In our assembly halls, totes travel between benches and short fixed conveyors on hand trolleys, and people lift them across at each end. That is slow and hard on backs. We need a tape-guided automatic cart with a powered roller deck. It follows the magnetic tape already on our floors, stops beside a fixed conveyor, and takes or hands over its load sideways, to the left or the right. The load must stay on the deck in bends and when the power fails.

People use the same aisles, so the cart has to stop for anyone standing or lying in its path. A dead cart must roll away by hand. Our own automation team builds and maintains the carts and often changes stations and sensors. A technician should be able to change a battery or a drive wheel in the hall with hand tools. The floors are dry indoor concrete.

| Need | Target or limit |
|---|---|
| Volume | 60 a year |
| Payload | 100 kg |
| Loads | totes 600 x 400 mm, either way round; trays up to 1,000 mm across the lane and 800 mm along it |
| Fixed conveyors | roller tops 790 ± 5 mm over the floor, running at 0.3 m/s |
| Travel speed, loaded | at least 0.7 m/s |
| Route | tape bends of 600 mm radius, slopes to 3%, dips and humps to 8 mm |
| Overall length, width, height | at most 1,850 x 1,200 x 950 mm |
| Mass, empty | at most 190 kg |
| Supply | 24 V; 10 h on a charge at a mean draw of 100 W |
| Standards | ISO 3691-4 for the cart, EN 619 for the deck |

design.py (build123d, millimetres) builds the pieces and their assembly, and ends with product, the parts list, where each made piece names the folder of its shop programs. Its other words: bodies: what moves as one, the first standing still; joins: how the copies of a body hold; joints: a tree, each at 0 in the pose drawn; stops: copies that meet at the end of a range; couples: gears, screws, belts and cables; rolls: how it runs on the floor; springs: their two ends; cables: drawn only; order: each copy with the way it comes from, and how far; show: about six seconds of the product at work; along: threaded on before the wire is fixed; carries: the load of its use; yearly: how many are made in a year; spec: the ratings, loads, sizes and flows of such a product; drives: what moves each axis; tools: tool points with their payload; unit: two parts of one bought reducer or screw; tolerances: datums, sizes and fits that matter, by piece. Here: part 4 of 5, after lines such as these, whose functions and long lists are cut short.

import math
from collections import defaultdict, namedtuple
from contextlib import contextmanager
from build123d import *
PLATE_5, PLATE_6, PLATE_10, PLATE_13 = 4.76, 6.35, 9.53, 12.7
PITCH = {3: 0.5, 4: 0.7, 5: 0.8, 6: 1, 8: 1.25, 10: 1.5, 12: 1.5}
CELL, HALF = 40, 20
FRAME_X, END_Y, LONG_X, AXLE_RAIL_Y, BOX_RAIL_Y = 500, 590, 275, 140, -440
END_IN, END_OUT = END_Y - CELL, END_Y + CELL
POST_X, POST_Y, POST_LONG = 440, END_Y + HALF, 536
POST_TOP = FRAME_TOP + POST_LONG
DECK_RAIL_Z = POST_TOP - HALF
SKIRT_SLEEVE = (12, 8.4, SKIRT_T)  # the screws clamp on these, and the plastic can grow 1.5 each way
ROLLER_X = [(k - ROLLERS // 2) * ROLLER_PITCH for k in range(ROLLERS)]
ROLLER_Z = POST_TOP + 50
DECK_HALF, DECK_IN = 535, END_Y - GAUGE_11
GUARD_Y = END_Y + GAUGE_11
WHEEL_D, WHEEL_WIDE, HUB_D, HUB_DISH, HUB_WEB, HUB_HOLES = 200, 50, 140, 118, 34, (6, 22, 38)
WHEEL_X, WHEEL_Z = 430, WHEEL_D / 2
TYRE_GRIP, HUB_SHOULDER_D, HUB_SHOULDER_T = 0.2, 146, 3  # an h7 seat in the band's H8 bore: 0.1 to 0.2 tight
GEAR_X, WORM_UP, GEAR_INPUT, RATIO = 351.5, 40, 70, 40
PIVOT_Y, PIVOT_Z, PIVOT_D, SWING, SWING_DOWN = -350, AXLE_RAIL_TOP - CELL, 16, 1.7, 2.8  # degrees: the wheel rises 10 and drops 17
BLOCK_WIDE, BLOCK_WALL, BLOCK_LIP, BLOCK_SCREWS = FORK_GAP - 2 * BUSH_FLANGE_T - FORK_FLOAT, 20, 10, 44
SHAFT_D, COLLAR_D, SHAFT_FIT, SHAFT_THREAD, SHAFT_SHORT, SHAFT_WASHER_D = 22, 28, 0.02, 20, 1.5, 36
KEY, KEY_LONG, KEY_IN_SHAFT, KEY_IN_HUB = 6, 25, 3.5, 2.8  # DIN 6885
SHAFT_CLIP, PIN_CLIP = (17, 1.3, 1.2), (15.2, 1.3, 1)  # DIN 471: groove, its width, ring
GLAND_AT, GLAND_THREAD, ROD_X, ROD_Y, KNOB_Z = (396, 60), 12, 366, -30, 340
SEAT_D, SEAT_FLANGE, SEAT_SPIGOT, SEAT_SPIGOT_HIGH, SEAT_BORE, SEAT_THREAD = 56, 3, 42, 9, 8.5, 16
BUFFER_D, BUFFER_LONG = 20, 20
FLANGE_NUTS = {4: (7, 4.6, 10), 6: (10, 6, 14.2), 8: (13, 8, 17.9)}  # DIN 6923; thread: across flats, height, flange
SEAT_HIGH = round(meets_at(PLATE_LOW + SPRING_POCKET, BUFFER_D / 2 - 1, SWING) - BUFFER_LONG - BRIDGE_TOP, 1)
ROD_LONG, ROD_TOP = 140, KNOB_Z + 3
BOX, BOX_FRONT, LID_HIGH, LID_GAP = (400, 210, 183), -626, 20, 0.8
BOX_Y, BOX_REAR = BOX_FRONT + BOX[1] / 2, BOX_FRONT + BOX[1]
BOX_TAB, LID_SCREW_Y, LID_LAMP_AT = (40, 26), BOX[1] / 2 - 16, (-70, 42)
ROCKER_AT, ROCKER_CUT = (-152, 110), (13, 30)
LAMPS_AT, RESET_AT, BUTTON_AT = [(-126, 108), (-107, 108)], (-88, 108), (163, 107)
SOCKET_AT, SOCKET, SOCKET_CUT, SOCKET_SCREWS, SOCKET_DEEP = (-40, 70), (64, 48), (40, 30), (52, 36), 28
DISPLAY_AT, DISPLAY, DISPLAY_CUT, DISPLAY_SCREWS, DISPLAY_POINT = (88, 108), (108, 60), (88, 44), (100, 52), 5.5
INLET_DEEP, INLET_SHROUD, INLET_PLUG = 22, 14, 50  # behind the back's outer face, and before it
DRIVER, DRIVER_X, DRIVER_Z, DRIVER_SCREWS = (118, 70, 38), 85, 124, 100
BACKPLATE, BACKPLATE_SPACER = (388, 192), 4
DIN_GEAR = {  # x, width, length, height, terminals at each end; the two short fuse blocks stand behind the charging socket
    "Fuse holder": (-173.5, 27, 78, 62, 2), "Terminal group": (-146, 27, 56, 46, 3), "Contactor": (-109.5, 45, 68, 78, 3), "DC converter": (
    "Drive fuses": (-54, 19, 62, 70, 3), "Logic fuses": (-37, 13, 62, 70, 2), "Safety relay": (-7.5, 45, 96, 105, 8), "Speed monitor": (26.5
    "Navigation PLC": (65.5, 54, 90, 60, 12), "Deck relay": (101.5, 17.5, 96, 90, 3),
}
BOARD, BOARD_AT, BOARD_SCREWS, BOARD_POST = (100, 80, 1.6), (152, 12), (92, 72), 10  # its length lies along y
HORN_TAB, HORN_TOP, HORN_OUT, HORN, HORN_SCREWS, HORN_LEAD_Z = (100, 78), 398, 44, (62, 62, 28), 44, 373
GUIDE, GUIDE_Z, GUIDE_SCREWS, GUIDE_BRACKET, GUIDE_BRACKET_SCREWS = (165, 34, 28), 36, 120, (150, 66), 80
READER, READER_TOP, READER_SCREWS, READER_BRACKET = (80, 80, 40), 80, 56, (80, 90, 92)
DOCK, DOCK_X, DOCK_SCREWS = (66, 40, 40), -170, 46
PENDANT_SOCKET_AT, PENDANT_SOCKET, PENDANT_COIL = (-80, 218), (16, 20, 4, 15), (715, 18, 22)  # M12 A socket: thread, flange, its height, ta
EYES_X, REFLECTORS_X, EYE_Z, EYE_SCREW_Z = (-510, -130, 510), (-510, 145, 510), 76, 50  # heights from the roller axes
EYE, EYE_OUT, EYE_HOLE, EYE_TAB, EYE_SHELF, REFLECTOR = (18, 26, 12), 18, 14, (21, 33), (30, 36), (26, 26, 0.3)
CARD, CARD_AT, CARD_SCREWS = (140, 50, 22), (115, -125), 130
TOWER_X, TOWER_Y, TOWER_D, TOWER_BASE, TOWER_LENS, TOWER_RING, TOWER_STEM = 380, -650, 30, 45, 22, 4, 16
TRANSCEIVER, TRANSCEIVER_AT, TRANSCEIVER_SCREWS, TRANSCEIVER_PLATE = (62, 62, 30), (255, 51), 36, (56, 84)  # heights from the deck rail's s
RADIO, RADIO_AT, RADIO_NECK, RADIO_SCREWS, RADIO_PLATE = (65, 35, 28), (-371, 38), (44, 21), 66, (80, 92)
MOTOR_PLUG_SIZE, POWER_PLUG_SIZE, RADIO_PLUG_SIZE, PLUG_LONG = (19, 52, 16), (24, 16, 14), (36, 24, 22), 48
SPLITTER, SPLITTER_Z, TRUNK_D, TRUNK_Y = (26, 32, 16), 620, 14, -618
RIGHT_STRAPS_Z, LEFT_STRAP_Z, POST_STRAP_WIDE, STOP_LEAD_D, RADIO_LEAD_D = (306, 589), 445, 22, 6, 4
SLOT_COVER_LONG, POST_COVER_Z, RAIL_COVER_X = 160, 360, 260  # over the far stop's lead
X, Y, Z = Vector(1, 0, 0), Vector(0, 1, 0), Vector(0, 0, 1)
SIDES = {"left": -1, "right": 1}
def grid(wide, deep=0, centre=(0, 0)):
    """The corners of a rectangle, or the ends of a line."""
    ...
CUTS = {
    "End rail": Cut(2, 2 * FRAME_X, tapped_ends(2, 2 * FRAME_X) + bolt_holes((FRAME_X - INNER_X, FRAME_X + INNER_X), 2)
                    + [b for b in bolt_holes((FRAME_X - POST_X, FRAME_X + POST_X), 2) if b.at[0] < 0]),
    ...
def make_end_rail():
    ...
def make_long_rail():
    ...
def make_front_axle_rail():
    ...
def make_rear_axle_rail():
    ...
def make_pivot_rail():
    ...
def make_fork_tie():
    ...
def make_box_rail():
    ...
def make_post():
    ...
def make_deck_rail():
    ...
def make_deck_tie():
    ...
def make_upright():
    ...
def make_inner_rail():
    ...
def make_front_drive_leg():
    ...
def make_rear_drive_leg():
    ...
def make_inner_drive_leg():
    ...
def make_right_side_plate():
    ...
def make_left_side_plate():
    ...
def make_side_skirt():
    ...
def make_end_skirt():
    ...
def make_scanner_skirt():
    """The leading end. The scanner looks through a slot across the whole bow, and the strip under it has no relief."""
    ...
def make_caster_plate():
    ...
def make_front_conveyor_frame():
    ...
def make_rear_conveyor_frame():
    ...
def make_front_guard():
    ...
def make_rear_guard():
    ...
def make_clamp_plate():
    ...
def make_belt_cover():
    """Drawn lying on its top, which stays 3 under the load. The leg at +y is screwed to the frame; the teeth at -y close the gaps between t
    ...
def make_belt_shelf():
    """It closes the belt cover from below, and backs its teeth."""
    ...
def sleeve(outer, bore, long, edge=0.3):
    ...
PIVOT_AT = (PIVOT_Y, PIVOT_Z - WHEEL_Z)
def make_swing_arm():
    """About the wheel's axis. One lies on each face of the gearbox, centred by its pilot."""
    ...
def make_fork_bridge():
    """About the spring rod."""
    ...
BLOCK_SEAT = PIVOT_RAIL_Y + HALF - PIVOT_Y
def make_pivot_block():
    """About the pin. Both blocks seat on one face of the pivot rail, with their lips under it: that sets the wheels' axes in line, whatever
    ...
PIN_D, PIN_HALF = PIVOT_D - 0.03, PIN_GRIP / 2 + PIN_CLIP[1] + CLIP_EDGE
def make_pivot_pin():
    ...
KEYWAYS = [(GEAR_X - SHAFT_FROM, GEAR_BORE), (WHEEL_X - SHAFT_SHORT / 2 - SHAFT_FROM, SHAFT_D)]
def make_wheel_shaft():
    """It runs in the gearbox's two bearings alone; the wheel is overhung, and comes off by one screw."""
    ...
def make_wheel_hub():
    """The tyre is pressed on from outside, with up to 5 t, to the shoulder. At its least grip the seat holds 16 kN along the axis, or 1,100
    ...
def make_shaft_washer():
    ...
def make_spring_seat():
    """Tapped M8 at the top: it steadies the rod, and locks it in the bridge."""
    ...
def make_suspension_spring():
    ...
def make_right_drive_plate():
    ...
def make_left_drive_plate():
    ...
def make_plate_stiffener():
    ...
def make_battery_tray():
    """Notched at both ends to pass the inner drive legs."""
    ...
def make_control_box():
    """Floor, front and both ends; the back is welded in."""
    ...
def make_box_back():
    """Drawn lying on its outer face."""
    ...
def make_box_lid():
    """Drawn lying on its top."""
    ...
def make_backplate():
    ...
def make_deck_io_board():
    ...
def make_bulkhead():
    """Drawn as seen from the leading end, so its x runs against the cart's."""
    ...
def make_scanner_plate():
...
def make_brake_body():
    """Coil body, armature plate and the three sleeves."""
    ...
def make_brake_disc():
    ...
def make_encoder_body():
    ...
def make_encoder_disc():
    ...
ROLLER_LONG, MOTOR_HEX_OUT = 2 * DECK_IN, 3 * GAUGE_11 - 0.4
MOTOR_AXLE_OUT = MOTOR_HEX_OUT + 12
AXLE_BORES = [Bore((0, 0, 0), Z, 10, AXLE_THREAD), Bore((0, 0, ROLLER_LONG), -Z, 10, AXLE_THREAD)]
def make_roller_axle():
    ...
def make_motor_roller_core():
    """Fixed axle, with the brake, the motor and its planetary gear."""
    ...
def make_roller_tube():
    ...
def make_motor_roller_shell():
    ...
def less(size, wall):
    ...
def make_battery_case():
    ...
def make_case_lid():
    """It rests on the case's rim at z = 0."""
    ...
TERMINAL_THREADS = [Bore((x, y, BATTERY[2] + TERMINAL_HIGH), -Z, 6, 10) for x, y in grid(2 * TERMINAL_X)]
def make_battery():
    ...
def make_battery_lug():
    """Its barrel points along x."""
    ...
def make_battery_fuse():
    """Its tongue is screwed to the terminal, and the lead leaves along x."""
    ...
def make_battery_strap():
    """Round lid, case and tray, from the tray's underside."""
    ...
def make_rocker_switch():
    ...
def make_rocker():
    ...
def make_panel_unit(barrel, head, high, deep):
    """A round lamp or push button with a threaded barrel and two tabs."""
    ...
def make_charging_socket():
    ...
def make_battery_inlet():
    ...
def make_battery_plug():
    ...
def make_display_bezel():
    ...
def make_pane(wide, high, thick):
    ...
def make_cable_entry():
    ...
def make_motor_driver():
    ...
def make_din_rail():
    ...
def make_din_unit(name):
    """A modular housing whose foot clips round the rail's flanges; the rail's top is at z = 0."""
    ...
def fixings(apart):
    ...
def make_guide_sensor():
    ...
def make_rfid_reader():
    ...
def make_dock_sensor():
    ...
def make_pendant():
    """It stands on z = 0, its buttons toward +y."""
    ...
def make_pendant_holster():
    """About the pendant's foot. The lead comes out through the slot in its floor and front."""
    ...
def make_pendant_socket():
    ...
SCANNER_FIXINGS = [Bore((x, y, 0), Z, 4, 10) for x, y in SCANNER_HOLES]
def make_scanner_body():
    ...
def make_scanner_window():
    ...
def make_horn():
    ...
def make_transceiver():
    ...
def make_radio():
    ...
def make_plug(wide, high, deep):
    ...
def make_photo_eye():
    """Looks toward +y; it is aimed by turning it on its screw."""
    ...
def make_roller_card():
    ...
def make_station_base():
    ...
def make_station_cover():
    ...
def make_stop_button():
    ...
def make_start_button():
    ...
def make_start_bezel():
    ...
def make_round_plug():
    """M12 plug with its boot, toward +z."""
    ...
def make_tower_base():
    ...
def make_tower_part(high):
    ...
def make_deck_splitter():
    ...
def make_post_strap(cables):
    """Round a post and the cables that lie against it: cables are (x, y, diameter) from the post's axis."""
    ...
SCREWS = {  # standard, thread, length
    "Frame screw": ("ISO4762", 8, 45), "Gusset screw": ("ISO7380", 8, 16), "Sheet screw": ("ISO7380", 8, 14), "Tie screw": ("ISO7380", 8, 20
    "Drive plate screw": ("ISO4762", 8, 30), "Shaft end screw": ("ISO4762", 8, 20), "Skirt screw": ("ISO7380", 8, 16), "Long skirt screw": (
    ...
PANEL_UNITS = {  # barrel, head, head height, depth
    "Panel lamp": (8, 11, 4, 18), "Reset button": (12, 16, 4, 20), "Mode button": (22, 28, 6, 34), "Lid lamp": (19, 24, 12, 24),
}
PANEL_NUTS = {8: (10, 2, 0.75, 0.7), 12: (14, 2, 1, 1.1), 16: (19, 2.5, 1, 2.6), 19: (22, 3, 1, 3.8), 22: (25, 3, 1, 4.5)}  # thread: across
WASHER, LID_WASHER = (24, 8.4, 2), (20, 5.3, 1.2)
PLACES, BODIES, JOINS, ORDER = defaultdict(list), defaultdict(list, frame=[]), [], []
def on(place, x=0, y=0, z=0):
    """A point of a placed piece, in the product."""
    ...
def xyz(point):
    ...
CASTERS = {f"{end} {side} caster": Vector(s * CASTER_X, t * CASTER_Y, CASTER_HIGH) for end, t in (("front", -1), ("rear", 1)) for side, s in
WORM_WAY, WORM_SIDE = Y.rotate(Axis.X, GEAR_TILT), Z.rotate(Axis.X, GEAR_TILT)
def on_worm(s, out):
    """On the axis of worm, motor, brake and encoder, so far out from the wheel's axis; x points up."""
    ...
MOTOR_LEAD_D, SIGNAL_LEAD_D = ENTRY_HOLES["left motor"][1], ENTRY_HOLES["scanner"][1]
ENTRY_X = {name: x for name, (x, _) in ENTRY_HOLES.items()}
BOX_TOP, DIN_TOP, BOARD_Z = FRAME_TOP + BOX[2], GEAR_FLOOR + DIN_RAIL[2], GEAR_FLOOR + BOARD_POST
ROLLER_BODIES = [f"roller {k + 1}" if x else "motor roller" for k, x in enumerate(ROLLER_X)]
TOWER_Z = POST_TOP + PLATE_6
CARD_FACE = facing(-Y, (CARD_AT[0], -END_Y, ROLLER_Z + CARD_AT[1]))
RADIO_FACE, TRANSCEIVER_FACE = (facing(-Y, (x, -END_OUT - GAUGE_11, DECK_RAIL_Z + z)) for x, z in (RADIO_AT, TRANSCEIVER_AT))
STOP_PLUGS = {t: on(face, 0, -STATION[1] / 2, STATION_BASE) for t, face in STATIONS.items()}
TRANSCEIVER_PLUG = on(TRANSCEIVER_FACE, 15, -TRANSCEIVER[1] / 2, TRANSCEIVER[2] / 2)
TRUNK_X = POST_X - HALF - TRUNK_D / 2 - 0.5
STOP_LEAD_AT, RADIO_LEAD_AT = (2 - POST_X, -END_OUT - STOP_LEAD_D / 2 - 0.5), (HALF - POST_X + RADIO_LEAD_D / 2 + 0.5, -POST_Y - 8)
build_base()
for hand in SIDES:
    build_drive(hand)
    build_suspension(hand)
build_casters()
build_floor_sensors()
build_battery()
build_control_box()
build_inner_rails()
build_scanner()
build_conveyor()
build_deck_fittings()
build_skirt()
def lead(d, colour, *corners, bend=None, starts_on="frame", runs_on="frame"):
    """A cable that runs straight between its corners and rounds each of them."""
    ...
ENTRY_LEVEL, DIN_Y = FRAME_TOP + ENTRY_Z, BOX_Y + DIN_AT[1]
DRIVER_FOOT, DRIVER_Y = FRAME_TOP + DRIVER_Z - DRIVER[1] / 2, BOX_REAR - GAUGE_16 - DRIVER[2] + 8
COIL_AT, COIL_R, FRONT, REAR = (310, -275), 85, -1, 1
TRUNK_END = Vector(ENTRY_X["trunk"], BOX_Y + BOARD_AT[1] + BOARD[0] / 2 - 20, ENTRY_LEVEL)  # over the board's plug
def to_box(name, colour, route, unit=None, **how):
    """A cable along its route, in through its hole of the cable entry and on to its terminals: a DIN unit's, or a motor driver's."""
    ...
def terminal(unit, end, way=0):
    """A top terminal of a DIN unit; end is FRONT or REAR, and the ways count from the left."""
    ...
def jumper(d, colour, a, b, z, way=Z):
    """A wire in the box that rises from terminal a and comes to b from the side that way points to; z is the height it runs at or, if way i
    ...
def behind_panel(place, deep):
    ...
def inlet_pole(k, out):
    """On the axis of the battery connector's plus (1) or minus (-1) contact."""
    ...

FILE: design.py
def deck_cables():
    stop, radio = STOP_PLUGS[-1] - Z * PLUG_LONG, on(RADIO_FACE, 4, -RADIO[1] / 2 - RADIO_NECK[1] - RADIO_PLUG_SIZE[1], 13)
    splitter_x, top, low = POST_X - HALF - SPLITTER[2], SPLITTER_Z + SPLITTER[1] / 2, SPLITTER_Z - SPLITTER[1] / 2
    eyes = [Vector(x, -GUARD_Y - EYE_OUT - EYE[1] / 2, ROLLER_Z + EYE_Z) for x in EYES_X]
    rail_top, rail_front, slot = POST_TOP + 2.5, -END_OUT - 7, DECK_RAIL_Z + 2
    card = on(CARD_FACE, CARD[0] / 2 + POWER_PLUG_SIZE[0] - 11, 14, 11)
    transceiver = TRANSCEIVER_PLUG - Z * PLUG_LONG
    trunk_x, stop_x, radio_x = (ENTRY_X[name] for name in ("trunk", "stop", "radio"))

    def along_rail(y, x):
        return [(x - 30, y, rail_top), (x, rail_front, rail_top + 4), (x + 22, rail_front, 665), (x + 45, y - 8, SPLITTER_Z + 6), (splitter_x, y - 8, SPLITTER_Z + 6)]

    return [
        to_box("stop", "yellow", [stop, stop - Z * 30, (*STOP_LEAD_AT, 480), (*STOP_LEAD_AT, 415), (-408, -636, 368), (-380, -585, 330), (-325, -528, 300), (-228, -470, 272),
                                  (-228, -350, 250), (stop_x, -320, 236), (stop_x, -380, ENTRY_LEVEL)], "Safety relay", bend=120),
        to_box("radio", "black", [radio, radio - Z * 40, (-395, -630, 540), (*RADIO_LEAD_AT, 480), (*RADIO_LEAD_AT, 300), (-365, -545, 242), (-225, -500, 232), (-225, -365, 208),
                                  (radio_x, -305, 222), (radio_x, -380, ENTRY_LEVEL)], "Navigation PLC", bend=80),
        lead(TRUNK_D, "black", (TRUNK_X, TRUNK_Y, low), (TRUNK_X, TRUNK_Y, 228), (TRUNK_X, -490, 228), (240, -430, 224), (240, -325, ENTRY_LEVEL), (trunk_x, -325, ENTRY_LEVEL),
             TRUNK_END, bend=46),
        lead(5, "black", (TOWER_X, TOWER_Y, TOWER_Z - 34), (TOWER_X, TOWER_Y, 660), (TRUNK_X, TRUNK_Y, 660), (TRUNK_X, TRUNK_Y, top)),
        lead(5, "yellow", transceiver, transceiver - Z * 35, (305, -645, 596), (372, -630, 655), (splitter_x, TRUNK_Y, SPLITTER_Z + 10)),
        lead(6, "black", card, card + X * 18, (245, -604, 662), (310, -604, 632), (370, -604, SPLITTER_Z - 6), (splitter_x, -604, SPLITTER_Z - 6)),
        lead(3.5, "black", eyes[0], eyes[0] - Y * 14, (-478, -636, 822), (-440, -604, 760), (-425, -599, rail_top), *along_rail(-599, 322), bend=60),
        lead(3.5, "black", eyes[1], eyes[1] - Y * 16, (-98, -636, 815), (-62, -606, 745), (-40, -603, rail_top), *along_rail(-603, 312), bend=60),
        lead(3.5, "black", eyes[2], eyes[2] - Y * 14, (465, -636, 828), (412, -622, 790), (408, rail_front, 725), (408, rail_front, 665), (408, -612, 655), (408, -612, top), bend=60),
        lead(5, "black", (0, -DECK_IN - MOTOR_AXLE_OUT + 4, ROLLER_Z), (0, -640, ROLLER_Z), (-45, -645, 745), (-45, rail_front, slot), (-15, rail_front, slot)),
        lead(13, "yellow", (-15, rail_front, slot), (37, rail_front, slot)),
        lead(4, "black", (37, rail_front, slot), (55, rail_front, slot), (50, rail_front, 655), (36, -END_Y - MOTOR_PLUG_SIZE[2], 655)),
    ]


def box_wires():
    """Red and black are single wires; grey leads have two or more cores, and carry their own return."""
    fuse, zero, contactor, converter, drive, logic, relay, monitor, plc, deck = DIN_GEAR
    drivers = [Vector(s * DRIVER_X, DRIVER_Y, DRIVER_FOOT + DRIVER[1]) for s in (-1, 1)]
    board = Vector(BOARD_AT[0], BOX_Y + BOARD_AT[1] - BOARD[0] / 2 + 12, BOARD_Z + BOARD[2] + 10)
    socket, over = behind_panel(SOCKET_AT, SOCKET_DEEP), BOX_TOP - 8
    switch, meter = behind_panel(ROCKER_AT, 30), behind_panel(DISPLAY_AT, 20)
    lamp_out, lamp = terminal(plc, REAR, 5), Vector(LID_LAMP_AT[0], BOX_Y + LID_LAMP_AT[1], BOX_TOP - PANEL_UNITS["Lid lamp"][3])
    slack = [(lamp_out.X, lamp_out.Y, over - 7), (lamp_out.X, BOX_FRONT + 35, over - 7), (lamp.X, BOX_FRONT + 35, over - 7), lamp - Vector(0, 40, 24), lamp - Z * 24]

    def to_socket(d, colour, start, contact, z, out=20):
        """Down behind the charging socket, and straight in on its contact."""
        return lead(d, colour, start, (start.X, start.Y, z), (contact.X, contact.Y + out, z), contact + Y * out, contact)

    def to_driver(colour, start, end, z):
        """Back to the rear wall and along it, clear of the lid's lamp."""
        return lead(4, colour, start, (start.X, start.Y, z), (start.X, end.Y, z), (end.X, end.Y, z), end)

    def to_trunk(colour, start, end, z):
        """One of the trunk's two supply cores, from where its sheath ends."""
        return lead(3, colour, start, (start.X, start.Y, z), (end.X, end.Y - 20, z), end - Y * 20, end, bend=12)

    def from_inlet(colour, k, end):
        start = inlet_pole(k, -INLET_DEEP)
        return lead(6, colour, start, start - Y * 14, (end.X, end.Y, start.Z), end, bend=20)

    return [
        # B+ from the batteries' connector to the main fuse, and from there to the contactor and to the logic fuses
        from_inlet("red", 1, terminal(fuse, REAR)),
        from_inlet("black", -1, terminal(zero, REAR)),
        jumper(5, "red", terminal(fuse, FRONT), terminal(contactor, FRONT), 290),
        jumper(5, "red", terminal(fuse, FRONT, 1), terminal(logic, FRONT), 326),
        # The drive rail: the contactor's output is the only feed of the drive fuses
        jumper(5, "red", terminal(contactor, REAR), terminal(drive, FRONT, 1), 304),
        *[to_driver("red", terminal(drive, REAR, 1 + k), driver - X * 20, over) for k, driver in enumerate(drivers)],
        *[to_driver("black", terminal(zero, REAR, 1 + k), driver - X * 8, over - 4 + 8 * k) for k, driver in enumerate(drivers)],
        # Both poles of the roller card's supply pass the deck relay
        jumper(3, "red", terminal(drive, REAR), terminal(deck, FRONT, 1), 325),
        jumper(3, "black", terminal(zero, FRONT, 2), terminal(deck, FRONT, 2), 334),
        to_trunk("red", terminal(deck, REAR, 1), TRUNK_END + X * 2, 290),
        to_trunk("black", terminal(deck, REAR, 2), TRUNK_END - X * 2, 284),
        # Charging, and the plug's pilot bridge
        to_socket(4, "red", terminal(logic, REAR), socket + X * 8, 310),
        to_socket(4, "black", terminal(zero, FRONT), socket - X * 8, 318),
        to_socket(2, "grey", terminal(relay, FRONT, 5), socket + Z * 7.5, 304, 10),
        # Through the main switch to the converter; the charge meter reads the battery there
        lead(2, "red", terminal(logic, REAR, 1), (*tuple(terminal(logic, REAR, 1))[:2], 302), (switch.X, switch.Y + 20, 302), switch + Vector(0, 20, -8), switch - Z * 8),
        jumper(2, "red", terminal(converter, FRONT), switch + Z * 8, 10, Y),
        jumper(2, "black", terminal(zero, FRONT, 1), terminal(converter, FRONT, 1), 312),
        jumper(2, "red", terminal(converter, FRONT, 2), meter + Z * 8, 10, Y),
        jumper(2, "black", terminal(converter, FRONT, 3), meter, 10, Y),
        # Logic rail
        jumper(3, "grey", terminal(converter, REAR, 1), terminal(plc, REAR, 1), 315),
        jumper(3, "grey", terminal(converter, REAR), terminal(relay, REAR), 305),
        # Stop circuit: the contactor's coil and mirror contact, each driver's torque-off and brake inputs, then the scanner's fields and the state to the PLC
        *[jumper(3, "grey", terminal(relay, FRONT, k), terminal(contactor, FRONT, 2 - k), 286 + 20 * k) for k in (0, 1)],
        *[jumper(3, "grey", terminal(relay, REAR, 2 + 2 * k), driver + X * 8, over - 4) for k, driver in enumerate(drivers)],
        *[jumper(2, "grey", terminal(relay, REAR, 7 - k), terminal(plc, REAR, 2 + k), 292 + 6 * k) for k in (0, 1)],
        jumper(3, "grey", terminal(relay, FRONT, 6), terminal(deck, FRONT), 312),  # its coil and feedback contact
        jumper(2, "grey", terminal(relay, FRONT, 7), terminal(monitor, FRONT, 1), 284),  # supply and safe bus
        *[jumper(3, "grey", terminal(monitor, REAR, 2 * k), driver + X * 32, over - 7) for k, driver in enumerate(drivers)],  # the encoders' signals, looped through
        *[jumper(2, "grey", terminal(relay, FRONT, 2 + k), behind_panel(place, PANEL_UNITS["Panel lamp"][3]), 12 - 4 * k, Y) for k, place in enumerate(LAMPS_AT)],
        jumper(2, "grey", terminal(relay, FRONT, 4), behind_panel(RESET_AT, PANEL_UNITS["Reset button"][3]), 8, Y),
        # Signals
        *[jumper(3, "grey", terminal(plc, REAR, 7 + 2 * k), driver + X * 20, over - 4) for k, driver in enumerate(drivers)],
        jumper(4, "grey", terminal(plc, FRONT, 10), board, 322),
        jumper(3, "grey", terminal(plc, FRONT, 8), behind_panel(BUTTON_AT, PANEL_UNITS["Mode button"][3]), 22, Y),
        lead(2, "grey", lamp_out, *slack, lamp),  # long enough to lay the lid aside
    ]


ALU, BLUE, BOX_GREY, ZINC, BLACK = "aluminium", "#387cda paint", "#a9aca6 paint", "zinc steel", "blackened steel"
DARK, WHITE = "#1c1d20 plastic", "#ecece8 plastic"
STEEL, SHEET, BAR, PLATE = "mild steel S235", "steel DC01", "aluminium 6061-T6", "aluminium 5052-H32"

MADE = {  # material, finish
    **dict.fromkeys(CUTS, ("aluminium 6063-T6", ALU)),
    **dict.fromkeys(["Left side plate", "Right side plate", "Left drive plate", "Right drive plate"], (BAR, BLUE)),
    **dict.fromkeys(["Front conveyor frame", "Rear conveyor frame"], (PLATE, BLUE)),
    **dict.fromkeys(["Front guard", "Rear guard"], (STEEL, BLUE)),
    **dict.fromkeys(["Side skirt", "End skirt", "Scanner skirt"], ("ABS", WHITE)),
    **dict.fromkeys(["Caster plate", "Clamp plate", "Swing arm", "Fork bridge", "Shaft washer"], (STEEL, ZINC)),
    **dict.fromkeys(["Pivot block", "Wheel hub", "Spring seat", "Plate stiffener", "Tower foot"], (BAR, ALU)),
    **dict.fromkeys(["Guide bracket", "Reader bracket", "Transceiver plate", "Radio plate", "Eye bracket", "Backplate", "Scanner plate"], (PLATE, ALU)),
    "Wheel shaft": ("steel C45", BLACK), "Pivot pin": ("alloy steel 42CrMo4", BLACK),
    **dict.fromkeys(["Control box", "Box back", "Box lid"], (SHEET, BOX_GREY)),
    "Battery tray": (SHEET, "black paint"), "Bulkhead": (PLATE, BLUE),
    "Suspension spring": ("spring steel", BLACK), "Deck IO board": ("FR4", "green plastic"),
    **dict.fromkeys(["Belt cover", "Belt shelf"], (SHEET, BLUE)),
}


def thread(d, start, end, male=False, pitch=None):
    return {"male": male, "d": d, "pitch": pitch or PITCH[d], "from": xyz(start), "to": xyz(end)}


def tapped(bores):
    return [thread(b.d, b.at, Vector(b.at) + b.along * b.depth) for b in bores]


ROD_THREADS = {"Fork bridge": ((0, 0, 0), (0, 0, PLATE_10)), "Spring seat": ((0, 0, SEAT_HIGH - SEAT_THREAD), (0, 0, SEAT_HIGH))}


def made(piece):
    entry = {"folder": piece.lower().replace(" ", "_"), "material": MADE[piece][0], "finish": MADE[piece][1]}
    return {**entry, "threads": [thread(8, *ROD_THREADS[piece])]} if piece in ROD_THREADS else entry


def bought(name, finish, material=None, grams=None, threads=None, **more):
    entry = {"bought": name, "finish": finish, "material": material, "grams": grams, "threads": threads, **more}
    return {key: value for key, value in entry.items() if value}


def bought_screw(piece):
    standard, d, long = SCREWS[piece]
    finish = BLACK if piece in ("Guard screw", "Tie screw", "Sheet screw", "Skirt screw", "Long skirt screw", "Drive plate screw", "Spare screw", "Bracket screw", "Lid screw") else ZINC
    if standard == "DIN6921":
        return bought(f"hex flange bolt M{d} x {long}, class 8.8, zinc plated, DIN 6921", finish, "steel", {8: 17, 10: 30}[d], [thread(d, (0, 0, 0), (0, 0, -long), True)])
    return bought(f"{standard} M{d}x{long}", finish)


def bought_flange_nut(d, name):
    return bought(name, ZINC, "steel", {4: 1.5, 6: 3.8, 8: 7.9}[d], [thread(d, (0, 0, 0), (0, 0, FLANGE_NUTS[d][1]))])


def bought_panel_nut(d):
    flats, high, pitch, grams = PANEL_NUTS[d]
    return bought(f"thin panel nut M{d}x{pitch}, hexagon {flats}, {high} thick, brass", "nickel", "brass", grams, [thread(d, (0, 0, 0), (0, 0, high), pitch=pitch)])


def bought_panel_unit(piece, name, finish, grams):
    barrel, _, _, deep = PANEL_UNITS[piece]
    return {piece: bought(name, finish, "PC", grams, [thread(barrel, (0, 0, 0), (0, 0, -deep), True, PANEL_NUTS[barrel][2])]), piece + " nut": bought_panel_nut(barrel)}


CASTER = "swivel castor 100 x 32 with polyurethane tyre, plate 100 x 85, 128 high, 150 kg"
GEARBOX = "worm gearbox size 040, 40:1, hollow shaft 18, input 11, oil for life"
MOTOR = "brushless motor 24 V 200 W, 60 mm frame, 0.64 N m at 3000 rpm, 1.9 N m peak, with Hall sensors and a steel face for a brake"
BRAKE = "spring-applied brake 1 N m, 24 V, bore 8, 56 x 29"
ENCODER = "hollow-shaft safety encoder, sine-cosine, 1024 lines, PL d, 5 V, keyed bore 8, in a die-cast aluminium housing with flange 56"
MOTOR_ROLLER = "motor roller 60 mm, brushless 24 V 50 W with planetary gear, 95 rpm, 3 N m, spring-applied brake 4 N m at the tube, poly-V head 43"
ROLLER = f"conveyor roller 60 x 3, aluminium tube, {ROLLER_LONG:.0f} between frames, poly-V head 43, sealed 6202 bearings, axle 15 tapped M10, 60 kg"
INLET_UNIT = "keyed two-pole battery connector 75 A, panel socket with latching plug"
PENDANT_CONNECTOR = "circular connector M12 A, 8 pins, 30 V, 2 A: panel socket for front mounting, with its cable plug"
CASE = "battery case with vented lid, 316 x 324"
SWITCH = "rocker switch 30 x 13, two poles, 24 V 16 A, snap-in"
DISPLAY_UNIT = "panel meter for state of charge, 24 V, cut-out 88 x 44"
SCANNER_UNIT = "safety laser scanner 24 V 4 W, 275 degrees, protective field 3 m, two safety outputs, warning output and switched fields"
TRANSCEIVER_UNIT = "infrared docking transceiver 24 V 2 W with M12 plug"
RADIO_UNIT = "wireless Ethernet bridge 24 V 2 W with plug"
CARD_UNIT = "motor roller drive card 24 V 3 A, 8 A peak, with brake output and plugs"
TOWER = "signal tower 30 mm, three LED tiers, 24 V 2 W, M16 stem"
STATION_UNIT = "control station with latching emergency stop (two break contacts) and start button, M12 plug"

BOUGHT = {
    **{piece: bought_screw(piece) for piece in SCREWS},
    **{f"Slot nut M{d}": bought(f"T-slot nut for profile, slot 8, M{d}, drop-in with ball, steel", ZINC, "steel", 13, [thread(d, (0, 0, 1.2), (0, 0, -6.4))]) for d in (5, 6, 8)},
    "Gusset": bought("cast corner gusset 40 x 40 for slot 8 profile", ALU, "aluminium A380", 46),
    "Wide washer": bought("large or penny washer ISO7093 M8, 24 x 2, zinc steel", ZINC, "steel", 6),
    "Lid washer": bought("large or penny washer M5, 20 x 1.2, blackened steel", BLACK, "steel", 2.75),
    "Skirt sleeve": bought("spacer sleeve 8.4 x 12 x 5, aluminium", ALU, "aluminium", 1),
    **{piece: bought_flange_nut(d, f"serrated flange nut M{d}, class 8, zinc plated") for piece, d in (("Card nut", 4), ("Guard nut", 6), ("Caster nut", 8))},
    **{piece: bought(f"rubber-lined cable clamp DIN 3016 for {d} mm, band 12, M5", ZINC, "steel", grams) for piece, d, grams in (("Signal lead clip", 5, 5), ("Motor lead clip", 10, 6.5))},
    "Edge trim": bought("clip-on edge trim with steel core, for 1 to 2 mm sheet, 100 long", DARK, "PVC", 7),
    "Slot cover": bought(f"clip-in cover strip for slot 8, {SLOT_COVER_LONG} long", DARK, "PP", 2.5),
    "Caster top": bought(CASTER, ZINC, "steel", 295), "Caster fork": bought(CASTER, ZINC, "steel", 304), "Caster wheel": bought(CASTER, "#b5482a plastic", "polyurethane", 198),
    "Drive tyre": bought("press-on tyre 200 x 50, polyurethane 92 Shore A on a steel band, bore 140 H8, 400 kg", "#b5482a plastic", "polyurethane", 1500),
    "Gearbox housing": bought(GEARBOX, "#5b7fa8 paint", "aluminium A380", 1230, tapped(GEAR_FIXINGS + MOTOR_FIXINGS)),
    "Worm wheel": bought(GEARBOX, "bronze", "phosphor bronze", 600), "Worm": bought(GEARBOX, "steel", "steel", 240),
    "Gearbox bearing": bought(GEARBOX, "steel", "steel", 110), "Gearbox seal": bought(GEARBOX, "black rubber", "rubber NBR", 9),
    "Motor stator": bought(MOTOR, "black paint", "aluminium", 850, tapped(BRAKE_FIXINGS)), "Motor rotor": bought(MOTOR, "steel", "steel", 350),
    "Brake body": bought(BRAKE, ZINC, "steel", 305), "Brake disc": bought(BRAKE, "dark grey plastic", "steel", 25),
    "Encoder body": bought(ENCODER, ALU, "aluminium A380", 60), "Encoder disc": bought(ENCODER, ALU, "aluminium", 5),
    "Pivot bush": bought("flanged sintered bush 16 x 22 x 12, flange 28 x 3", "bronze", "sintered bronze", 19),
    "Parallel key": bought("parallel key DIN6885 A 6 x 6 x 25, steel C45", "steel", "steel C45", 7),
    "Shaft circlip": bought("shaft circlip DIN 471 18 x 1.2, groove 17 x 1.3", BLACK, "spring steel", 1, flexible=True),
    "Pin circlip": bought("shaft circlip DIN 471 16 x 1", BLACK, "spring steel", 1, flexible=True),
    "Spring rod": bought(f"threaded rod M8 x {ROD_LONG}, class 10.9, zinc plated", ZINC, "steel", 44, [thread(8, (0, 0, 0), (0, 0, -ROD_LONG), True)]),
    "Panel lock nut": bought("ISO10511 M3", ZINC), "Lock nut": bought("ISO4032 M8", ZINC), "Axle nut": bought("ISO4035 M12x1", ZINC),
    "Eye nut": bought("ISO4032 M4", ZINC), "Grommet": bought("cable grommet for a 14 hole in 3 sheet, bore 6", "black rubber", "rubber EPDM", 1),
    "Stop nut": bought_flange_nut(8, "flange nut M8, smooth, class 8, zinc plated, DIN 6923"),
    "Ball knob": bought("ball knob 25 mm, M8", "#d5d6d4 plastic", "PA6", 9, [thread(8, (0, 0, 0), (0, 0, 14.5))]),
    "Buffer": bought("polyurethane spring 20 x 8.5 x 20, 90 Shore A", "#b5482a rubber", "TPU", 6),
    "Cable gland": bought("cable gland M12 x 1.5, polyamide, for 3 to 6.5 mm", DARK, "PA6", 4, [thread(GLAND_THREAD, (0, 0, 0), (0, 0, -8), True)]),
    "Guide sensor": bought("magnetic tape guide sensor 160 mm, 24 V 1 W, CAN", DARK, "aluminium", 250, tapped(fixings(GUIDE_SCREWS))),
    "RFID reader": bought("RFID read head 80 x 80, 13.56 MHz, 24 V 2 W", "#e1b116 plastic", "PBT-GF30", 300, tapped(fixings(READER_SCREWS))),
    "Dock sensor": bought("RFID-coded safety sensor 24 V 1.5 W, PL e, range 25 mm, two safety outputs", "#e1b116 plastic", "PBT-GF30", 130, tapped(fixings(DOCK_SCREWS))),
    "Pendant": bought("hand pendant with three-position enabling switch (two channels) and two direction buttons, 24 V, coiled lead 2.5 m", "#e1b116 plastic", "PA6", 260),
    "Pendant holster": bought("wall holster for the hand pendant", DARK, "PA6", 50),
    "Pendant socket": bought(PENDANT_CONNECTOR, "nickel", "brass", 21, [thread(PENDANT_SOCKET[0], (0, 0, 0), (0, 0, -PENDANT_SOCKET[3]), True, 1)]),
    "Pendant plug": bought(PENDANT_CONNECTOR, DARK, "PA6", 12), "Pendant socket nut": bought_panel_nut(PENDANT_SOCKET[0]),
    "Battery case": bought(CASE, DARK, "PP", 920), "Case lid": bought(CASE, DARK, "PP", 520),
    "Battery": bought("lithium iron phosphate battery 12 V 55 Ah, 60 A, for two in series, 229 x 138 x 210, with two fold-flat handles", "#3a3c40 plastic", "ABS", 7000, tapped(TERMINAL_THREADS)),
    "Battery fuse": bought("battery terminal fuse 60 A, 58 V, in its insulated holder, M6", "#c0281e plastic", "PA6", 45),
    "Battery lug": bought("crimp ring lug 10 mm2, M6, tinned", "nickel", "copper", 6),
    "Battery inlet": bought(INLET_UNIT, "#c0281e plastic", "PA6", 45), "Battery plug": bought(INLET_UNIT, "#c0281e plastic", "PA6", 40),
    "Battery strap": bought("lashing strap 30 mm with cam buckle", "black fabric", "fabric", 90),
    "Trunk strap": bought("hook-and-loop cable strap 22 x 250", "black fabric", "fabric", 3), "Lead strap": bought("hook-and-loop cable strap 22 x 220", "black fabric", "fabric", 3),
    "Clinch nut": bought("CLINCH M5", ZINC), "Cover nut": bought("CLINCH M6", ZINC), "Backplate spacer": bought("spacer sleeve 6.4 x 12 x 4, aluminium", ALU, "aluminium", 1),
    "Board standoff": bought("male-female hexagon standoff M3 x 10 + 6", "brass", "brass", 2,
                             [thread(3, (0, 0, 0), (0, 0, -6), True), thread(3, (0, 0, BOARD_POST), (0, 0, BOARD_POST - 6))]),
    "DIN rail": bought("top-hat rail EN 60715, 35 x 7.5 x 298", ZINC, "steel", 101),
    "Fuse holder": bought("DIN rail fuse holder 14 x 51 with 40 A fuse, twin terminals", "#c9cbc8 plastic", "PA6", 110),
    "Terminal group": bought("DIN rail distribution terminals 10 mm2, 57 A", "#2f56a5 plastic", "PA6", 70),
    "Contactor": bought("DIN rail DC contactor, one pole, 80 A at 24 V, with mirror contact, coil 24 V with suppressor", "#c9cbc8 plastic", "PA6", 390),
    "Drive fuses": bought("three bridged DIN rail terminals with blade fuses, 7.5, 25 and 25 A, with end plate", "#55585c plastic", "PA6", 70),
    "Logic fuses": bought("two bridged DIN rail terminals with blade fuses, 20 and 5 A, with end plate", "#55585c plastic", "PA6", 45),
    "Safety relay": bought("programmable safety relay 24 V 3 W, PL e, 20 safe inputs, six timed two-channel safe outputs, bus for its modules", "#e1b116 plastic", "PA6", 270),
    "Speed monitor": bought("the safety relay's motion module for two sine-cosine encoders, 24 V 3 W, PL e: safe speed, direction, ramp and standstill, with signals looped through", "#e1b116 plastic", "PA6", 130),
    "Deck relay": bought("DIN rail safety contact module, coil 24 V 2 W, two channels, force-guided: two contacts of 8 A at 24 V DC and a feedback contact", "#e1b116 plastic", "PA6", 170),
    "DC converter": bought("DIN rail DC converter 18 to 36 V in, 24 V 2.5 A out", "#55585c plastic", "PC", 180),
    "Navigation PLC": bought("navigation PLC 24 V 5 W with CAN, RS-485 and Ethernet", "#55585c plastic", "PC", 260),
    "Motor driver": bought("brushless motor driver 24 V, 15 A, 30 A peak, with inrush limiter, encoder input, two-channel safe torque off, safe brake output and CAN", "black paint", "aluminium", 330, tapped(fixings(DRIVER_SCREWS))),
    "Cable entry": bought("split cable entry strip with 15 clamping grommets", DARK, "PA6", 110),
    "Main switch": bought(SWITCH, DARK, "PA6", 10), "Rocker": bought(SWITCH, "#c0281e plastic", "PC", 2),
    "Charging socket": bought("panel charging socket, two poles and two pilot contacts, 24 V 30 A", "#2c2d2f plastic", "PA6", 50),
    "Display bezel": bought(DISPLAY_UNIT, "#b9bbb8 plastic", "ABS", 70), "Display pane": bought(DISPLAY_UNIT, "#6d7570 plastic", "PC", 10),
    **bought_panel_unit("Panel lamp", "LED panel lamp 8 mm, 24 V", "#d9d4c4 plastic", 5), **bought_panel_unit("Reset button", "push button 12 mm, 24 V", DARK, 8),
    **bought_panel_unit("Mode button", "push button 22 mm, 24 V", DARK, 25), **bought_panel_unit("Lid lamp", "LED panel lamp 19 mm, amber, 24 V", "#e0a040 plastic", 15),
    "Scanner body": bought(SCANNER_UNIT, "#e1b116 paint", "aluminium", 560, tapped(SCANNER_FIXINGS)), "Scanner window": bought(SCANNER_UNIT, "#2a1c1c plastic", "PC", 110),
    "Horn": bought("warning sounder 24 V 1 W, 85 dB", DARK, "PA6", 70, tapped(fixings(HORN_SCREWS))),
    "Motor roller shell": bought(MOTOR_ROLLER, ZINC, "steel", 2900),
    "Motor roller core": bought(MOTOR_ROLLER, "steel", "steel", 2750, [thread(12, (0, 0, -MOTOR_HEX_OUT), (0, 0, -MOTOR_AXLE_OUT), True, 1), *tapped(AXLE_BORES[1:])]),
    "Roller tube": bought(ROLLER, ALU, "aluminium", 1810), "Roller axle": bought(ROLLER, ZINC, "steel", 1610, tapped(AXLE_BORES)),
    "Ribbed belt": bought("elastic poly-V belt 3 PJ 336 for conveyor rollers at 100 pitch, loads to 300 kg", "black rubber", "rubber EPDM", 8),
    "Photo eye": bought("retro-reflective photo eye 24 V, 3 m, PNP", "#b9bbb8 plastic", "PBT-GF30", 12),
    "Reflector": bought("self-adhesive microprism reflective tape 26 x 26, 0.3 thick", WHITE, "PC", 0.3),
    "Roller card": bought(CARD_UNIT, DARK, "PC", 150), "Motor plug": bought(CARD_UNIT, WHITE, "PA6", 10), "Power plug": bought(CARD_UNIT, "#cfc7a6 plastic", "PA6", 6),
    "Transceiver": bought(TRANSCEIVER_UNIT, DARK, "PBT-GF30", 120, tapped(fixings(TRANSCEIVER_SCREWS))),
    "Transceiver window": bought(TRANSCEIVER_UNIT, WHITE, "PC", 4), "Transceiver plug": bought(TRANSCEIVER_UNIT, DARK, "PA6", 12),
    "Radio": bought(RADIO_UNIT, DARK, "PC", 80, tapped(fixings(TRANSCEIVER_SCREWS))), "Radio plug": bought(RADIO_UNIT, "#d5d6d4 plastic", "PA6", 15),
    "Tower base": bought(TOWER, DARK, "PC", 45, [thread(TOWER_STEM, (0, 0, 0), (0, 0, -22), True, 1)]), "Tower lens": bought(TOWER, WHITE, "PC", 10),
    "Tower ring": bought(TOWER, DARK, "PC", 3), "Tower nut": bought_panel_nut(TOWER_STEM),
    "Station base": bought(STATION_UNIT, "#e1b116 plastic", "PC", 40), "Station cover": bought(STATION_UNIT, "#e1b116 plastic", "PC", 80),
    "Stop button": bought(STATION_UNIT, "#d8402e plastic", "PC", 10), "Start button": bought(STATION_UNIT, "#1d8a44 plastic", "PC", 3),
    "Start bezel": bought(STATION_UNIT, "chrome", "brass", 8), "Station plug": bought(STATION_UNIT, DARK, "PA6", 12),
    "Deck splitter": bought("moulded cable splitter, six branches to one trunk, 24 V 8 A", DARK, "PA6", 20),
}


def copies(piece, shape):
    return [place * shape for place in PLACES[piece]]


if __name__ == "__main__":
    assembly = Compound(children=[
        *copies("Front axle rail", make_front_axle_rail()),  # Front axle rail
        *copies("Rear axle rail", make_rear_axle_rail()),  # Rear axle rail
        *copies("Pivot rail", make_pivot_rail()),  # Pivot rail
        *copies("Long rail", make_long_rail()),  # Long rail
        *copies("Gusset", make_gusset()),  # Gusset
        *copies("Slot nut M8", make_slot_nut(8)),  # Slot nut M8
        *copies("Gusset screw", make_screw(*SCREWS["Gusset screw"])),  # Gusset screw
        *copies("End rail", make_end_rail()),  # End rail
        *copies("Box rail", make_box_rail()),  # Box rail
        *copies("Post", make_post()),  # Post
        *copies("Frame screw", make_screw(*SCREWS["Frame screw"])),  # Frame screw
        *copies("Upright", make_upright()),  # Upright
        *copies("Caster plate", make_caster_plate()),  # Caster plate
        *copies("Caster top", make_caster_top()),  # Caster top
        *copies("Caster fork", make_caster_fork()),  # Caster fork
        *copies("Caster wheel", make_caster_wheel()),  # Caster wheel
        *copies("Caster bolt", make_screw(*SCREWS["Caster bolt"])),  # Caster bolt
        *copies("Caster nut", make_flange_nut(8)),  # Caster nut
        *copies("Gearbox housing", make_gearbox_housing()),  # Gearbox housing
        *copies("Worm wheel", make_worm_wheel()),  # Worm wheel
        *copies("Worm", make_worm()),  # Worm
        *copies("Gearbox bearing", sleeve(GEAR_BEARING[1], GEAR_BEARING[0], GEAR_BEARING[2])),  # Gearbox bearing
        *copies("Gearbox seal", make_gearbox_seal()),  # Gearbox seal
        *copies("Swing arm", make_swing_arm()),  # Swing arm
        *copies("Pivot bush", make_pivot_bush()),  # Pivot bush
        *copies("Arm screw", make_screw(*SCREWS["Arm screw"])),  # Arm screw
        *copies("Fork tie", make_fork_tie()),  # Fork tie
        *copies("Fork screw", make_screw(*SCREWS["Fork screw"])),  # Fork screw
        *copies("Wheel shaft", make_wheel_shaft()),  # Wheel shaft
        *copies("Parallel key", make_key()),  # Parallel key
        *copies("Shaft circlip", make_circlip(SHAFT_CLIP[0], 21.8, SHAFT_CLIP[2], 21)),  # Shaft circlip
        *copies("Wheel hub", make_wheel_hub()),  # Wheel hub
        *copies("Drive tyre", make_drive_tyre()),  # Drive tyre
        *copies("Shaft washer", make_shaft_washer()),  # Shaft washer
        *copies("Shaft end screw", make_screw(*SCREWS["Shaft end screw"])),  # Shaft end screw
        *copies("Fork bridge", make_fork_bridge()),  # Fork bridge
        *copies("Bridge screw", make_screw(*SCREWS["Bridge screw"])),  # Bridge screw
        *copies("Pivot block", make_pivot_block()),  # Pivot block
        *copies("Pivot pin", make_pivot_pin()),  # Pivot pin
        *copies("Pin circlip", make_circlip(PIN_CLIP[0], 19.6, PIN_CLIP[2], 19)),  # Pin circlip
        *copies("Pin set screw", make_screw(*SCREWS["Pin set screw"])),  # Pin set screw
        *copies("Motor stator", make_motor_stator()),  # Motor stator
        *copies("Motor rotor", make_motor_rotor()),  # Motor rotor
        *copies("Motor screw", make_screw(*SCREWS["Motor screw"])),  # Motor screw
        *copies("Brake body", make_brake_body()),  # Brake body
        *copies("Brake disc", make_brake_disc()),  # Brake disc
        *copies("Encoder body", make_encoder_body()),  # Encoder body
        *copies("Encoder disc", make_encoder_disc()),  # Encoder disc
        *copies("Brake screw", make_screw(*SCREWS["Brake screw"])),  # Brake screw
        *copies("Spring rod", make_spring_rod()),  # Spring rod
        *copies("Spring seat", make_spring_seat()),  # Spring seat
        *copies("Buffer", sleeve(BUFFER_D, 8.5, BUFFER_LONG, 0)),  # Buffer
        *copies("Front drive leg", make_front_drive_leg()),  # Front drive leg
        *copies("Rear drive leg", make_rear_drive_leg()),  # Rear drive leg

        *copies("Inner drive leg", make_inner_drive_leg()),  # Inner drive leg
        *copies("Motor lead clip", make_p_clip(MOTOR_LEAD_D)),  # Motor lead clip
        *copies("Slot nut M5", make_slot_nut(5)),  # Slot nut M5
        *copies("Clip screw", make_screw(*SCREWS["Clip screw"])),  # Clip screw
        *copies("Signal lead clip", make_p_clip(SIGNAL_LEAD_D)),  # Signal lead clip
        *copies("Suspension spring", make_suspension_spring()),  # Suspension spring
        *copies("Left drive plate", make_left_drive_plate()),  # Left drive plate
        *copies("Plate stiffener", make_plate_stiffener()),  # Plate stiffener
        *copies("Stiffener screw", make_screw(*SCREWS["Stiffener screw"])),  # Stiffener screw
        *copies("Spare screw", make_screw(*SCREWS["Spare screw"])),  # Spare screw
        *copies("Cable gland", make_cable_gland()),  # Cable gland
        *copies("Drive plate screw", make_screw(*SCREWS["Drive plate screw"])),  # Drive plate screw
        *copies("Stop nut", make_flange_nut(8)),  # Stop nut
        *copies("Lock nut", make_nut(8, 13, 6.8)),  # Lock nut
        *copies("Ball knob", make_ball_knob()),  # Ball knob
        *copies("Right drive plate", make_right_drive_plate()),  # Right drive plate
        *copies("Guide bracket", make_guide_bracket()),  # Guide bracket
        *copies("Guide sensor", make_guide_sensor()),  # Guide sensor
        *copies("Dock sensor", make_dock_sensor()),  # Dock sensor
        *copies("Sensor screw", make_screw(*SCREWS["Sensor screw"])),  # Sensor screw
        *copies("Slot nut M6", make_slot_nut(6)),  # Slot nut M6
        *copies("Bracket screw", make_screw(*SCREWS["Bracket screw"])),  # Bracket screw
        *copies("Reader bracket", make_reader_bracket()),  # Reader bracket
        *copies("RFID reader", make_rfid_reader()),  # RFID reader
        *copies("Battery tray", make_battery_tray()),  # Battery tray
        *copies("Tray screw", make_screw(*SCREWS["Tray screw"])),  # Tray screw
        *copies("Edge trim", make_edge_trim()),  # Edge trim
        *copies("Battery case", make_battery_case()),  # Battery case
        *copies("Battery", make_battery()),  # Battery
        *copies("Battery fuse", make_battery_fuse()),  # Battery fuse
        *copies("Terminal screw", make_screw(*SCREWS["Terminal screw"])),  # Terminal screw
        *copies("Battery lug", make_battery_lug()),  # Battery lug
        *copies("Case lid", make_case_lid()),  # Case lid
        *copies("Battery strap", make_battery_strap()),  # Battery strap
        *copies("Control box", make_control_box()),  # Control box
        *copies("Clinch nut", make_clinch_nut(5)),  # Clinch nut
        *copies("Box back", make_box_back()),  # Box back
        *copies("Backplate spacer", sleeve(12, 6.4, BACKPLATE_SPACER, 0)),  # Backplate spacer
        *copies("Backplate", make_backplate()),  # Backplate
        *copies("DIN rail", make_din_rail()),  # DIN rail
        *copies("Short plate screw", make_screw(*SCREWS["Short plate screw"])),  # Short plate screw
        *copies("Fuse holder", make_din_unit("Fuse holder")),  # Fuse holder
        *copies("Terminal group", make_din_unit("Terminal group")),  # Terminal group
        *copies("Contactor", make_din_unit("Contactor")),  # Contactor
        *copies("Drive fuses", make_din_unit("Drive fuses")),  # Drive fuses
        *copies("Logic fuses", make_din_unit("Logic fuses")),  # Logic fuses
        *copies("Safety relay", make_din_unit("Safety relay")),  # Safety relay
        *copies("Speed monitor", make_din_unit("Speed monitor")),  # Speed monitor
        *copies("Deck relay", make_din_unit("Deck relay")),  # Deck relay
        *copies("DC converter", make_din_unit("DC converter")),  # DC converter
        *copies("Navigation PLC", make_din_unit("Navigation PLC")),  # Navigation PLC
        *copies("Board standoff", make_board_standoff()),  # Board standoff
        *copies("Deck IO board", make_deck_io_board()),  # Deck IO board
        *copies("Board screw", make_screw(*SCREWS["Board screw"])),  # Board screw
        *copies("Box screw", make_screw(*SCREWS["Box screw"])),  # Box screw
        *copies("Motor driver", make_motor_driver()),  # Motor driver
        *copies("Plate screw", make_screw(*SCREWS["Plate screw"])),  # Plate screw
        *copies("Cable entry", make_cable_entry()),  # Cable entry
        *copies("Panel screw", make_screw(*SCREWS["Panel screw"])),  # Panel screw
        *copies("Panel lock nut", make_nut(3, 5.5, 4)),  # Panel lock nut
        *copies("Battery inlet", make_battery_inlet()),  # Battery inlet
        *copies("Battery plug", make_battery_plug()),  # Battery plug
        *copies("Main switch", make_rocker_switch()),  # Main switch
        *copies("Rocker", make_rocker()),  # Rocker
        *copies("Charging socket", make_charging_socket()),  # Charging socket
        *copies("Display bezel", make_display_bezel()),  # Display bezel
        *copies("Display pane", make_pane(*less(DISPLAY_CUT, 1), 2)),  # Display pane
        *copies("Panel lamp", make_panel_unit(*PANEL_UNITS["Panel lamp"])),  # Panel lamp
        *copies("Panel lamp nut", make_panel_nut(8)),  # Panel lamp nut
        *copies("Reset button", make_panel_unit(*PANEL_UNITS["Reset button"])),  # Reset button
        *copies("Reset button nut", make_panel_nut(12)),  # Reset button nut
        *copies("Mode button", make_panel_unit(*PANEL_UNITS["Mode button"])),  # Mode button
        *copies("Mode button nut", make_panel_nut(22)),  # Mode button nut
        *copies("Box lid", make_box_lid()),  # Box lid
        *copies("Lid lamp", make_panel_unit(*PANEL_UNITS["Lid lamp"])),  # Lid lamp
        *copies("Lid lamp nut", make_panel_nut(19)),  # Lid lamp nut
        *copies("Lid washer", sleeve(*LID_WASHER, 0)),  # Lid washer
        *copies("Lid screw", make_screw(*SCREWS["Lid screw"])),  # Lid screw
        *copies("Inner rail", make_inner_rail()),  # Inner rail
        *copies("Bulkhead", make_bulkhead()),  # Bulkhead
        *copies("Grommet", make_grommet()),  # Grommet
        *copies("Horn", make_horn()),  # Horn
        *copies("Pendant holster", make_pendant_holster()),  # Pendant holster
        *copies("Pendant socket", make_pendant_socket()),  # Pendant socket
        *copies("Pendant plug", make_round_plug()),  # Pendant plug
        *copies("Pendant socket nut", make_panel_nut(PENDANT_SOCKET[0])),  # Pendant socket nut
        *copies("Pendant", make_pendant()),  # Pendant
        *copies("Scanner plate", make_scanner_plate()),  # Scanner plate
        *copies("Scanner body", make_scanner_body()),  # Scanner body
        *copies("Scanner window", make_scanner_window()),  # Scanner window
        *copies("Scanner screw", make_screw(*SCREWS["Scanner screw"])),  # Scanner screw
        *copies("Sheet screw", make_screw(*SCREWS["Sheet screw"])),  # Sheet screw
        *copies("Deck rail", make_deck_rail()),  # Deck rail
        *copies("Front conveyor frame", make_front_conveyor_frame()),  # Front conveyor frame
        *copies("Rear conveyor frame", make_rear_conveyor_frame()),  # Rear conveyor frame
        *copies("Deck tie", make_deck_tie()),  # Deck tie
        *copies("Tie screw", make_screw(*SCREWS["Tie screw"])),  # Tie screw
        *copies("Motor roller shell", make_motor_roller_shell()),  # Motor roller shell
        *copies("Motor roller core", make_motor_roller_core()),  # Motor roller core
        *copies("Front guard", make_front_guard()),  # Front guard
        *copies("Guard screw", make_screw(*SCREWS["Guard screw"])),  # Guard screw
        *copies("Guard nut", make_flange_nut(6)),  # Guard nut
        *copies("Rear guard", make_rear_guard()),  # Rear guard
        *copies("Roller bolt", make_screw(*SCREWS["Roller bolt"])),  # Roller bolt
        *copies("Clamp plate", make_clamp_plate()),  # Clamp plate
        *copies("Axle nut", make_nut(12, 18, 6)),  # Axle nut
        *copies("Roller tube", make_roller_tube()),  # Roller tube
        *copies("Roller axle", make_roller_axle()),  # Roller axle
        *copies("Ribbed belt", make_ribbed_belt()),  # Ribbed belt
        *copies("Belt shelf", make_belt_shelf()),  # Belt shelf
        *copies("Belt cover", make_belt_cover()),  # Belt cover
        *copies("Cover nut", make_clinch_nut(6)),  # Cover nut
        *copies("Eye bracket", make_eye_bracket()),  # Eye bracket
        *copies("Photo eye", make_photo_eye()),  # Photo eye
        *copies("Eye screw", make_screw(*SCREWS["Eye screw"])),  # Eye screw
        *copies("Eye nut", make_nut(4, 7, 3.2)),  # Eye nut
        *copies("Reflector", make_pane(*REFLECTOR)),  # Reflector
        *copies("Roller card", make_roller_card()),  # Roller card
        *copies("Card screw", make_screw(*SCREWS["Card screw"])),  # Card screw
        *copies("Card nut", make_flange_nut(4)),  # Card nut
        *copies("Motor plug", make_plug(*MOTOR_PLUG_SIZE)),  # Motor plug
        *copies("Power plug", make_plug(*POWER_PLUG_SIZE)),  # Power plug
        *copies("Transceiver plate", make_transceiver_plate()),  # Transceiver plate
        *copies("Transceiver", make_transceiver()),  # Transceiver
        *copies("Transceiver window", make_pane(TRANSCEIVER[0] - 8, TRANSCEIVER[1] - 8, 1)),  # Transceiver window
        *copies("Transceiver plug", make_round_plug()),  # Transceiver plug
        *copies("Radio plate", make_radio_plate()),  # Radio plate
        *copies("Radio", make_radio()),  # Radio
        *copies("Radio plug", make_plug(*RADIO_PLUG_SIZE)),  # Radio plug
        *copies("Tower foot", make_tower_foot()),  # Tower foot
        *copies("Tower base", make_tower_base()),  # Tower base
        *copies("Tower lens", make_tower_part(TOWER_LENS)),  # Tower lens
        *copies("Tower ring", make_tower_part(TOWER_RING)),  # Tower ring
        *copies("Tower nut", make_panel_nut(TOWER_STEM)),  # Tower nut
        *copies("Fitting screw", make_screw(*SCREWS["Fitting screw"])),  # Fitting screw
        *copies("Station base", make_station_base()),  # Station base
        *copies("Station cover", make_station_cover()),  # Station cover
        *copies("Stop button", make_stop_button()),  # Stop button
        *copies("Start button", make_start_button()),  # Start button
        *copies("Start bezel", make_start_bezel()),  # Start bezel
        *copies("Station plug", make_round_plug()),  # Station plug
        *copies("Slot cover", make_slot_cover()),  # Slot cover
        *copies("Deck splitter", make_deck_splitter()),  # Deck splitter
        *copies("Trunk strap", make_post_strap([(TRUNK_X - POST_X, TRUNK_Y + POST_Y, TRUNK_D + 1)])),  # Trunk strap
        *copies("Lead strap", make_post_strap([(x + POST_X, y + POST_Y, d + 1) for (x, y), d in ((STOP_LEAD_AT, STOP_LEAD_D), (RADIO_LEAD_AT, RADIO_LEAD_D))])),  # Lead strap
        *copies("Left side plate", make_left_side_plate()),  # Left side plate
        *copies("Side plate screw", make_screw(*SCREWS["Side plate screw"])),  # Side plate screw
        *copies("Right side plate", make_right_side_plate()),  # Right side plate
        *copies("Side skirt", make_side_skirt()),  # Side skirt
        *copies("End skirt", make_end_skirt()),  # End skirt
        *copies("Scanner skirt", make_scanner_skirt()),  # Scanner skirt
        *copies("Skirt sleeve", sleeve(*SKIRT_SLEEVE, 0)),  # Skirt sleeve
        *copies("Wide washer", sleeve(*WASHER, 0)),  # Wide washer
        *copies("Skirt screw", make_screw(*SCREWS["Skirt screw"])),  # Skirt screw
        *copies("Long skirt screw", make_screw(*SCREWS["Long skirt screw"])),  # Long skirt screw
    ])


def hinge(name, body, moves, point, axis, **more):
    return {"name": name, "type": "hinge", "on": body, "moves": moves, "at": xyz(point), "axis": xyz(axis), **more}


def seat(point, band):
    """A point on a round seat's axis or skin, and its band about the size as drawn."""
    return {"at": xyz(point), "size": band}


def face_within(point, band):
    return {"at": xyz(point), "place": band}


KEY_BAND = 0.015  # each flank of a keyway: DIN 6885, JS9
FITS = {
    "Wheel shaft": [seat((SHAFT_FIT / 2 - d / 2, 0, z), "h6") for z, d in KEYWAYS]
                   + [face_within((d / 2 - KEY_IN_SHAFT / 2, y, z), KEY_BAND) for z, d in KEYWAYS for _, y in grid(0, KEY)],
    "Wheel hub": [seat((-SHAFT_D / 2, 0, 0), "H7"), {**seat(((HUB_D + TYRE_GRIP) / 2, 0, 0), "h7"), "ra": 1.6}]
                 + [face_within((SHAFT_D / 2 + KEY_IN_HUB / 2, y, 0), KEY_BAND) for _, y in grid(0, KEY)],
    "Swing arm": [seat((0, 0, PLATE_10 / 2), "H7"), seat((*PIVOT_AT, PLATE_10 / 2), "H7")],
    "Pivot block": [seat((BLOCK_WIDE / 4, 0, 0), "H7"), face_within((0, BLOCK_SEAT, HALF), 0.05)] + [face_within((x, 0, HALF), 0.05) for x, _ in grid(BLOCK_WIDE)],
    "Pivot pin": [seat((PIN_D / 2, 0, 0), "h6")],
}
DRIVE_SIDES = [(n + 1, side, s) for n, (side, s) in enumerate(SIDES.items())]

product = {
    "name": "Tape-guided AGV cart with roller conveyor top",
    "yearly": 60,
    "pieces": {**{piece: made(piece) for piece in MADE}, **BOUGHT},
    "bodies": {**BODIES, "frame": []},
    "joins": JOINS,
    "joints": [
        # On a level floor each fork stands at 0; below that, its wheel follows a hollow.
        *[hinge(f"{side} suspension", "frame", f"{side} fork", (s * GEAR_X, PIVOT_Y, PIVOT_Z), X, range=[-SWING_DOWN, SWING]) for _, side, s in DRIVE_SIDES],
        *[hinge(f"{side} wheel", f"{side} fork", f"{side} wheel", (s * WHEEL_X, 0, WHEEL_Z), X) for _, side, s in DRIVE_SIDES],
        *[hinge(f"{side} rotor", f"{side} fork", f"{side} rotor", on(on_worm(s, GEAR_INPUT)), WORM_WAY) for _, side, s in DRIVE_SIDES],
        *[hinge(name, "frame", name, top, Z) for name, top in CASTERS.items()],
        *[hinge(name + " wheel", name, name + " wheel", top + CASTER_AXLE, X) for name, top in CASTERS.items()],
        *[hinge(body, "frame", body, (x, 0, ROLLER_Z), Y) for body, x in zip(ROLLER_BODIES, ROLLER_X)],
    ],
    "stops": [{"joint": f"{side} suspension", "at": angle, "between": [f"{piece}-{n}", f"{side.title()} drive plate-1"]}
              for n, side, _ in DRIVE_SIDES for piece, angle in (("Buffer", SWING), ("Stop nut", -SWING_DOWN))],
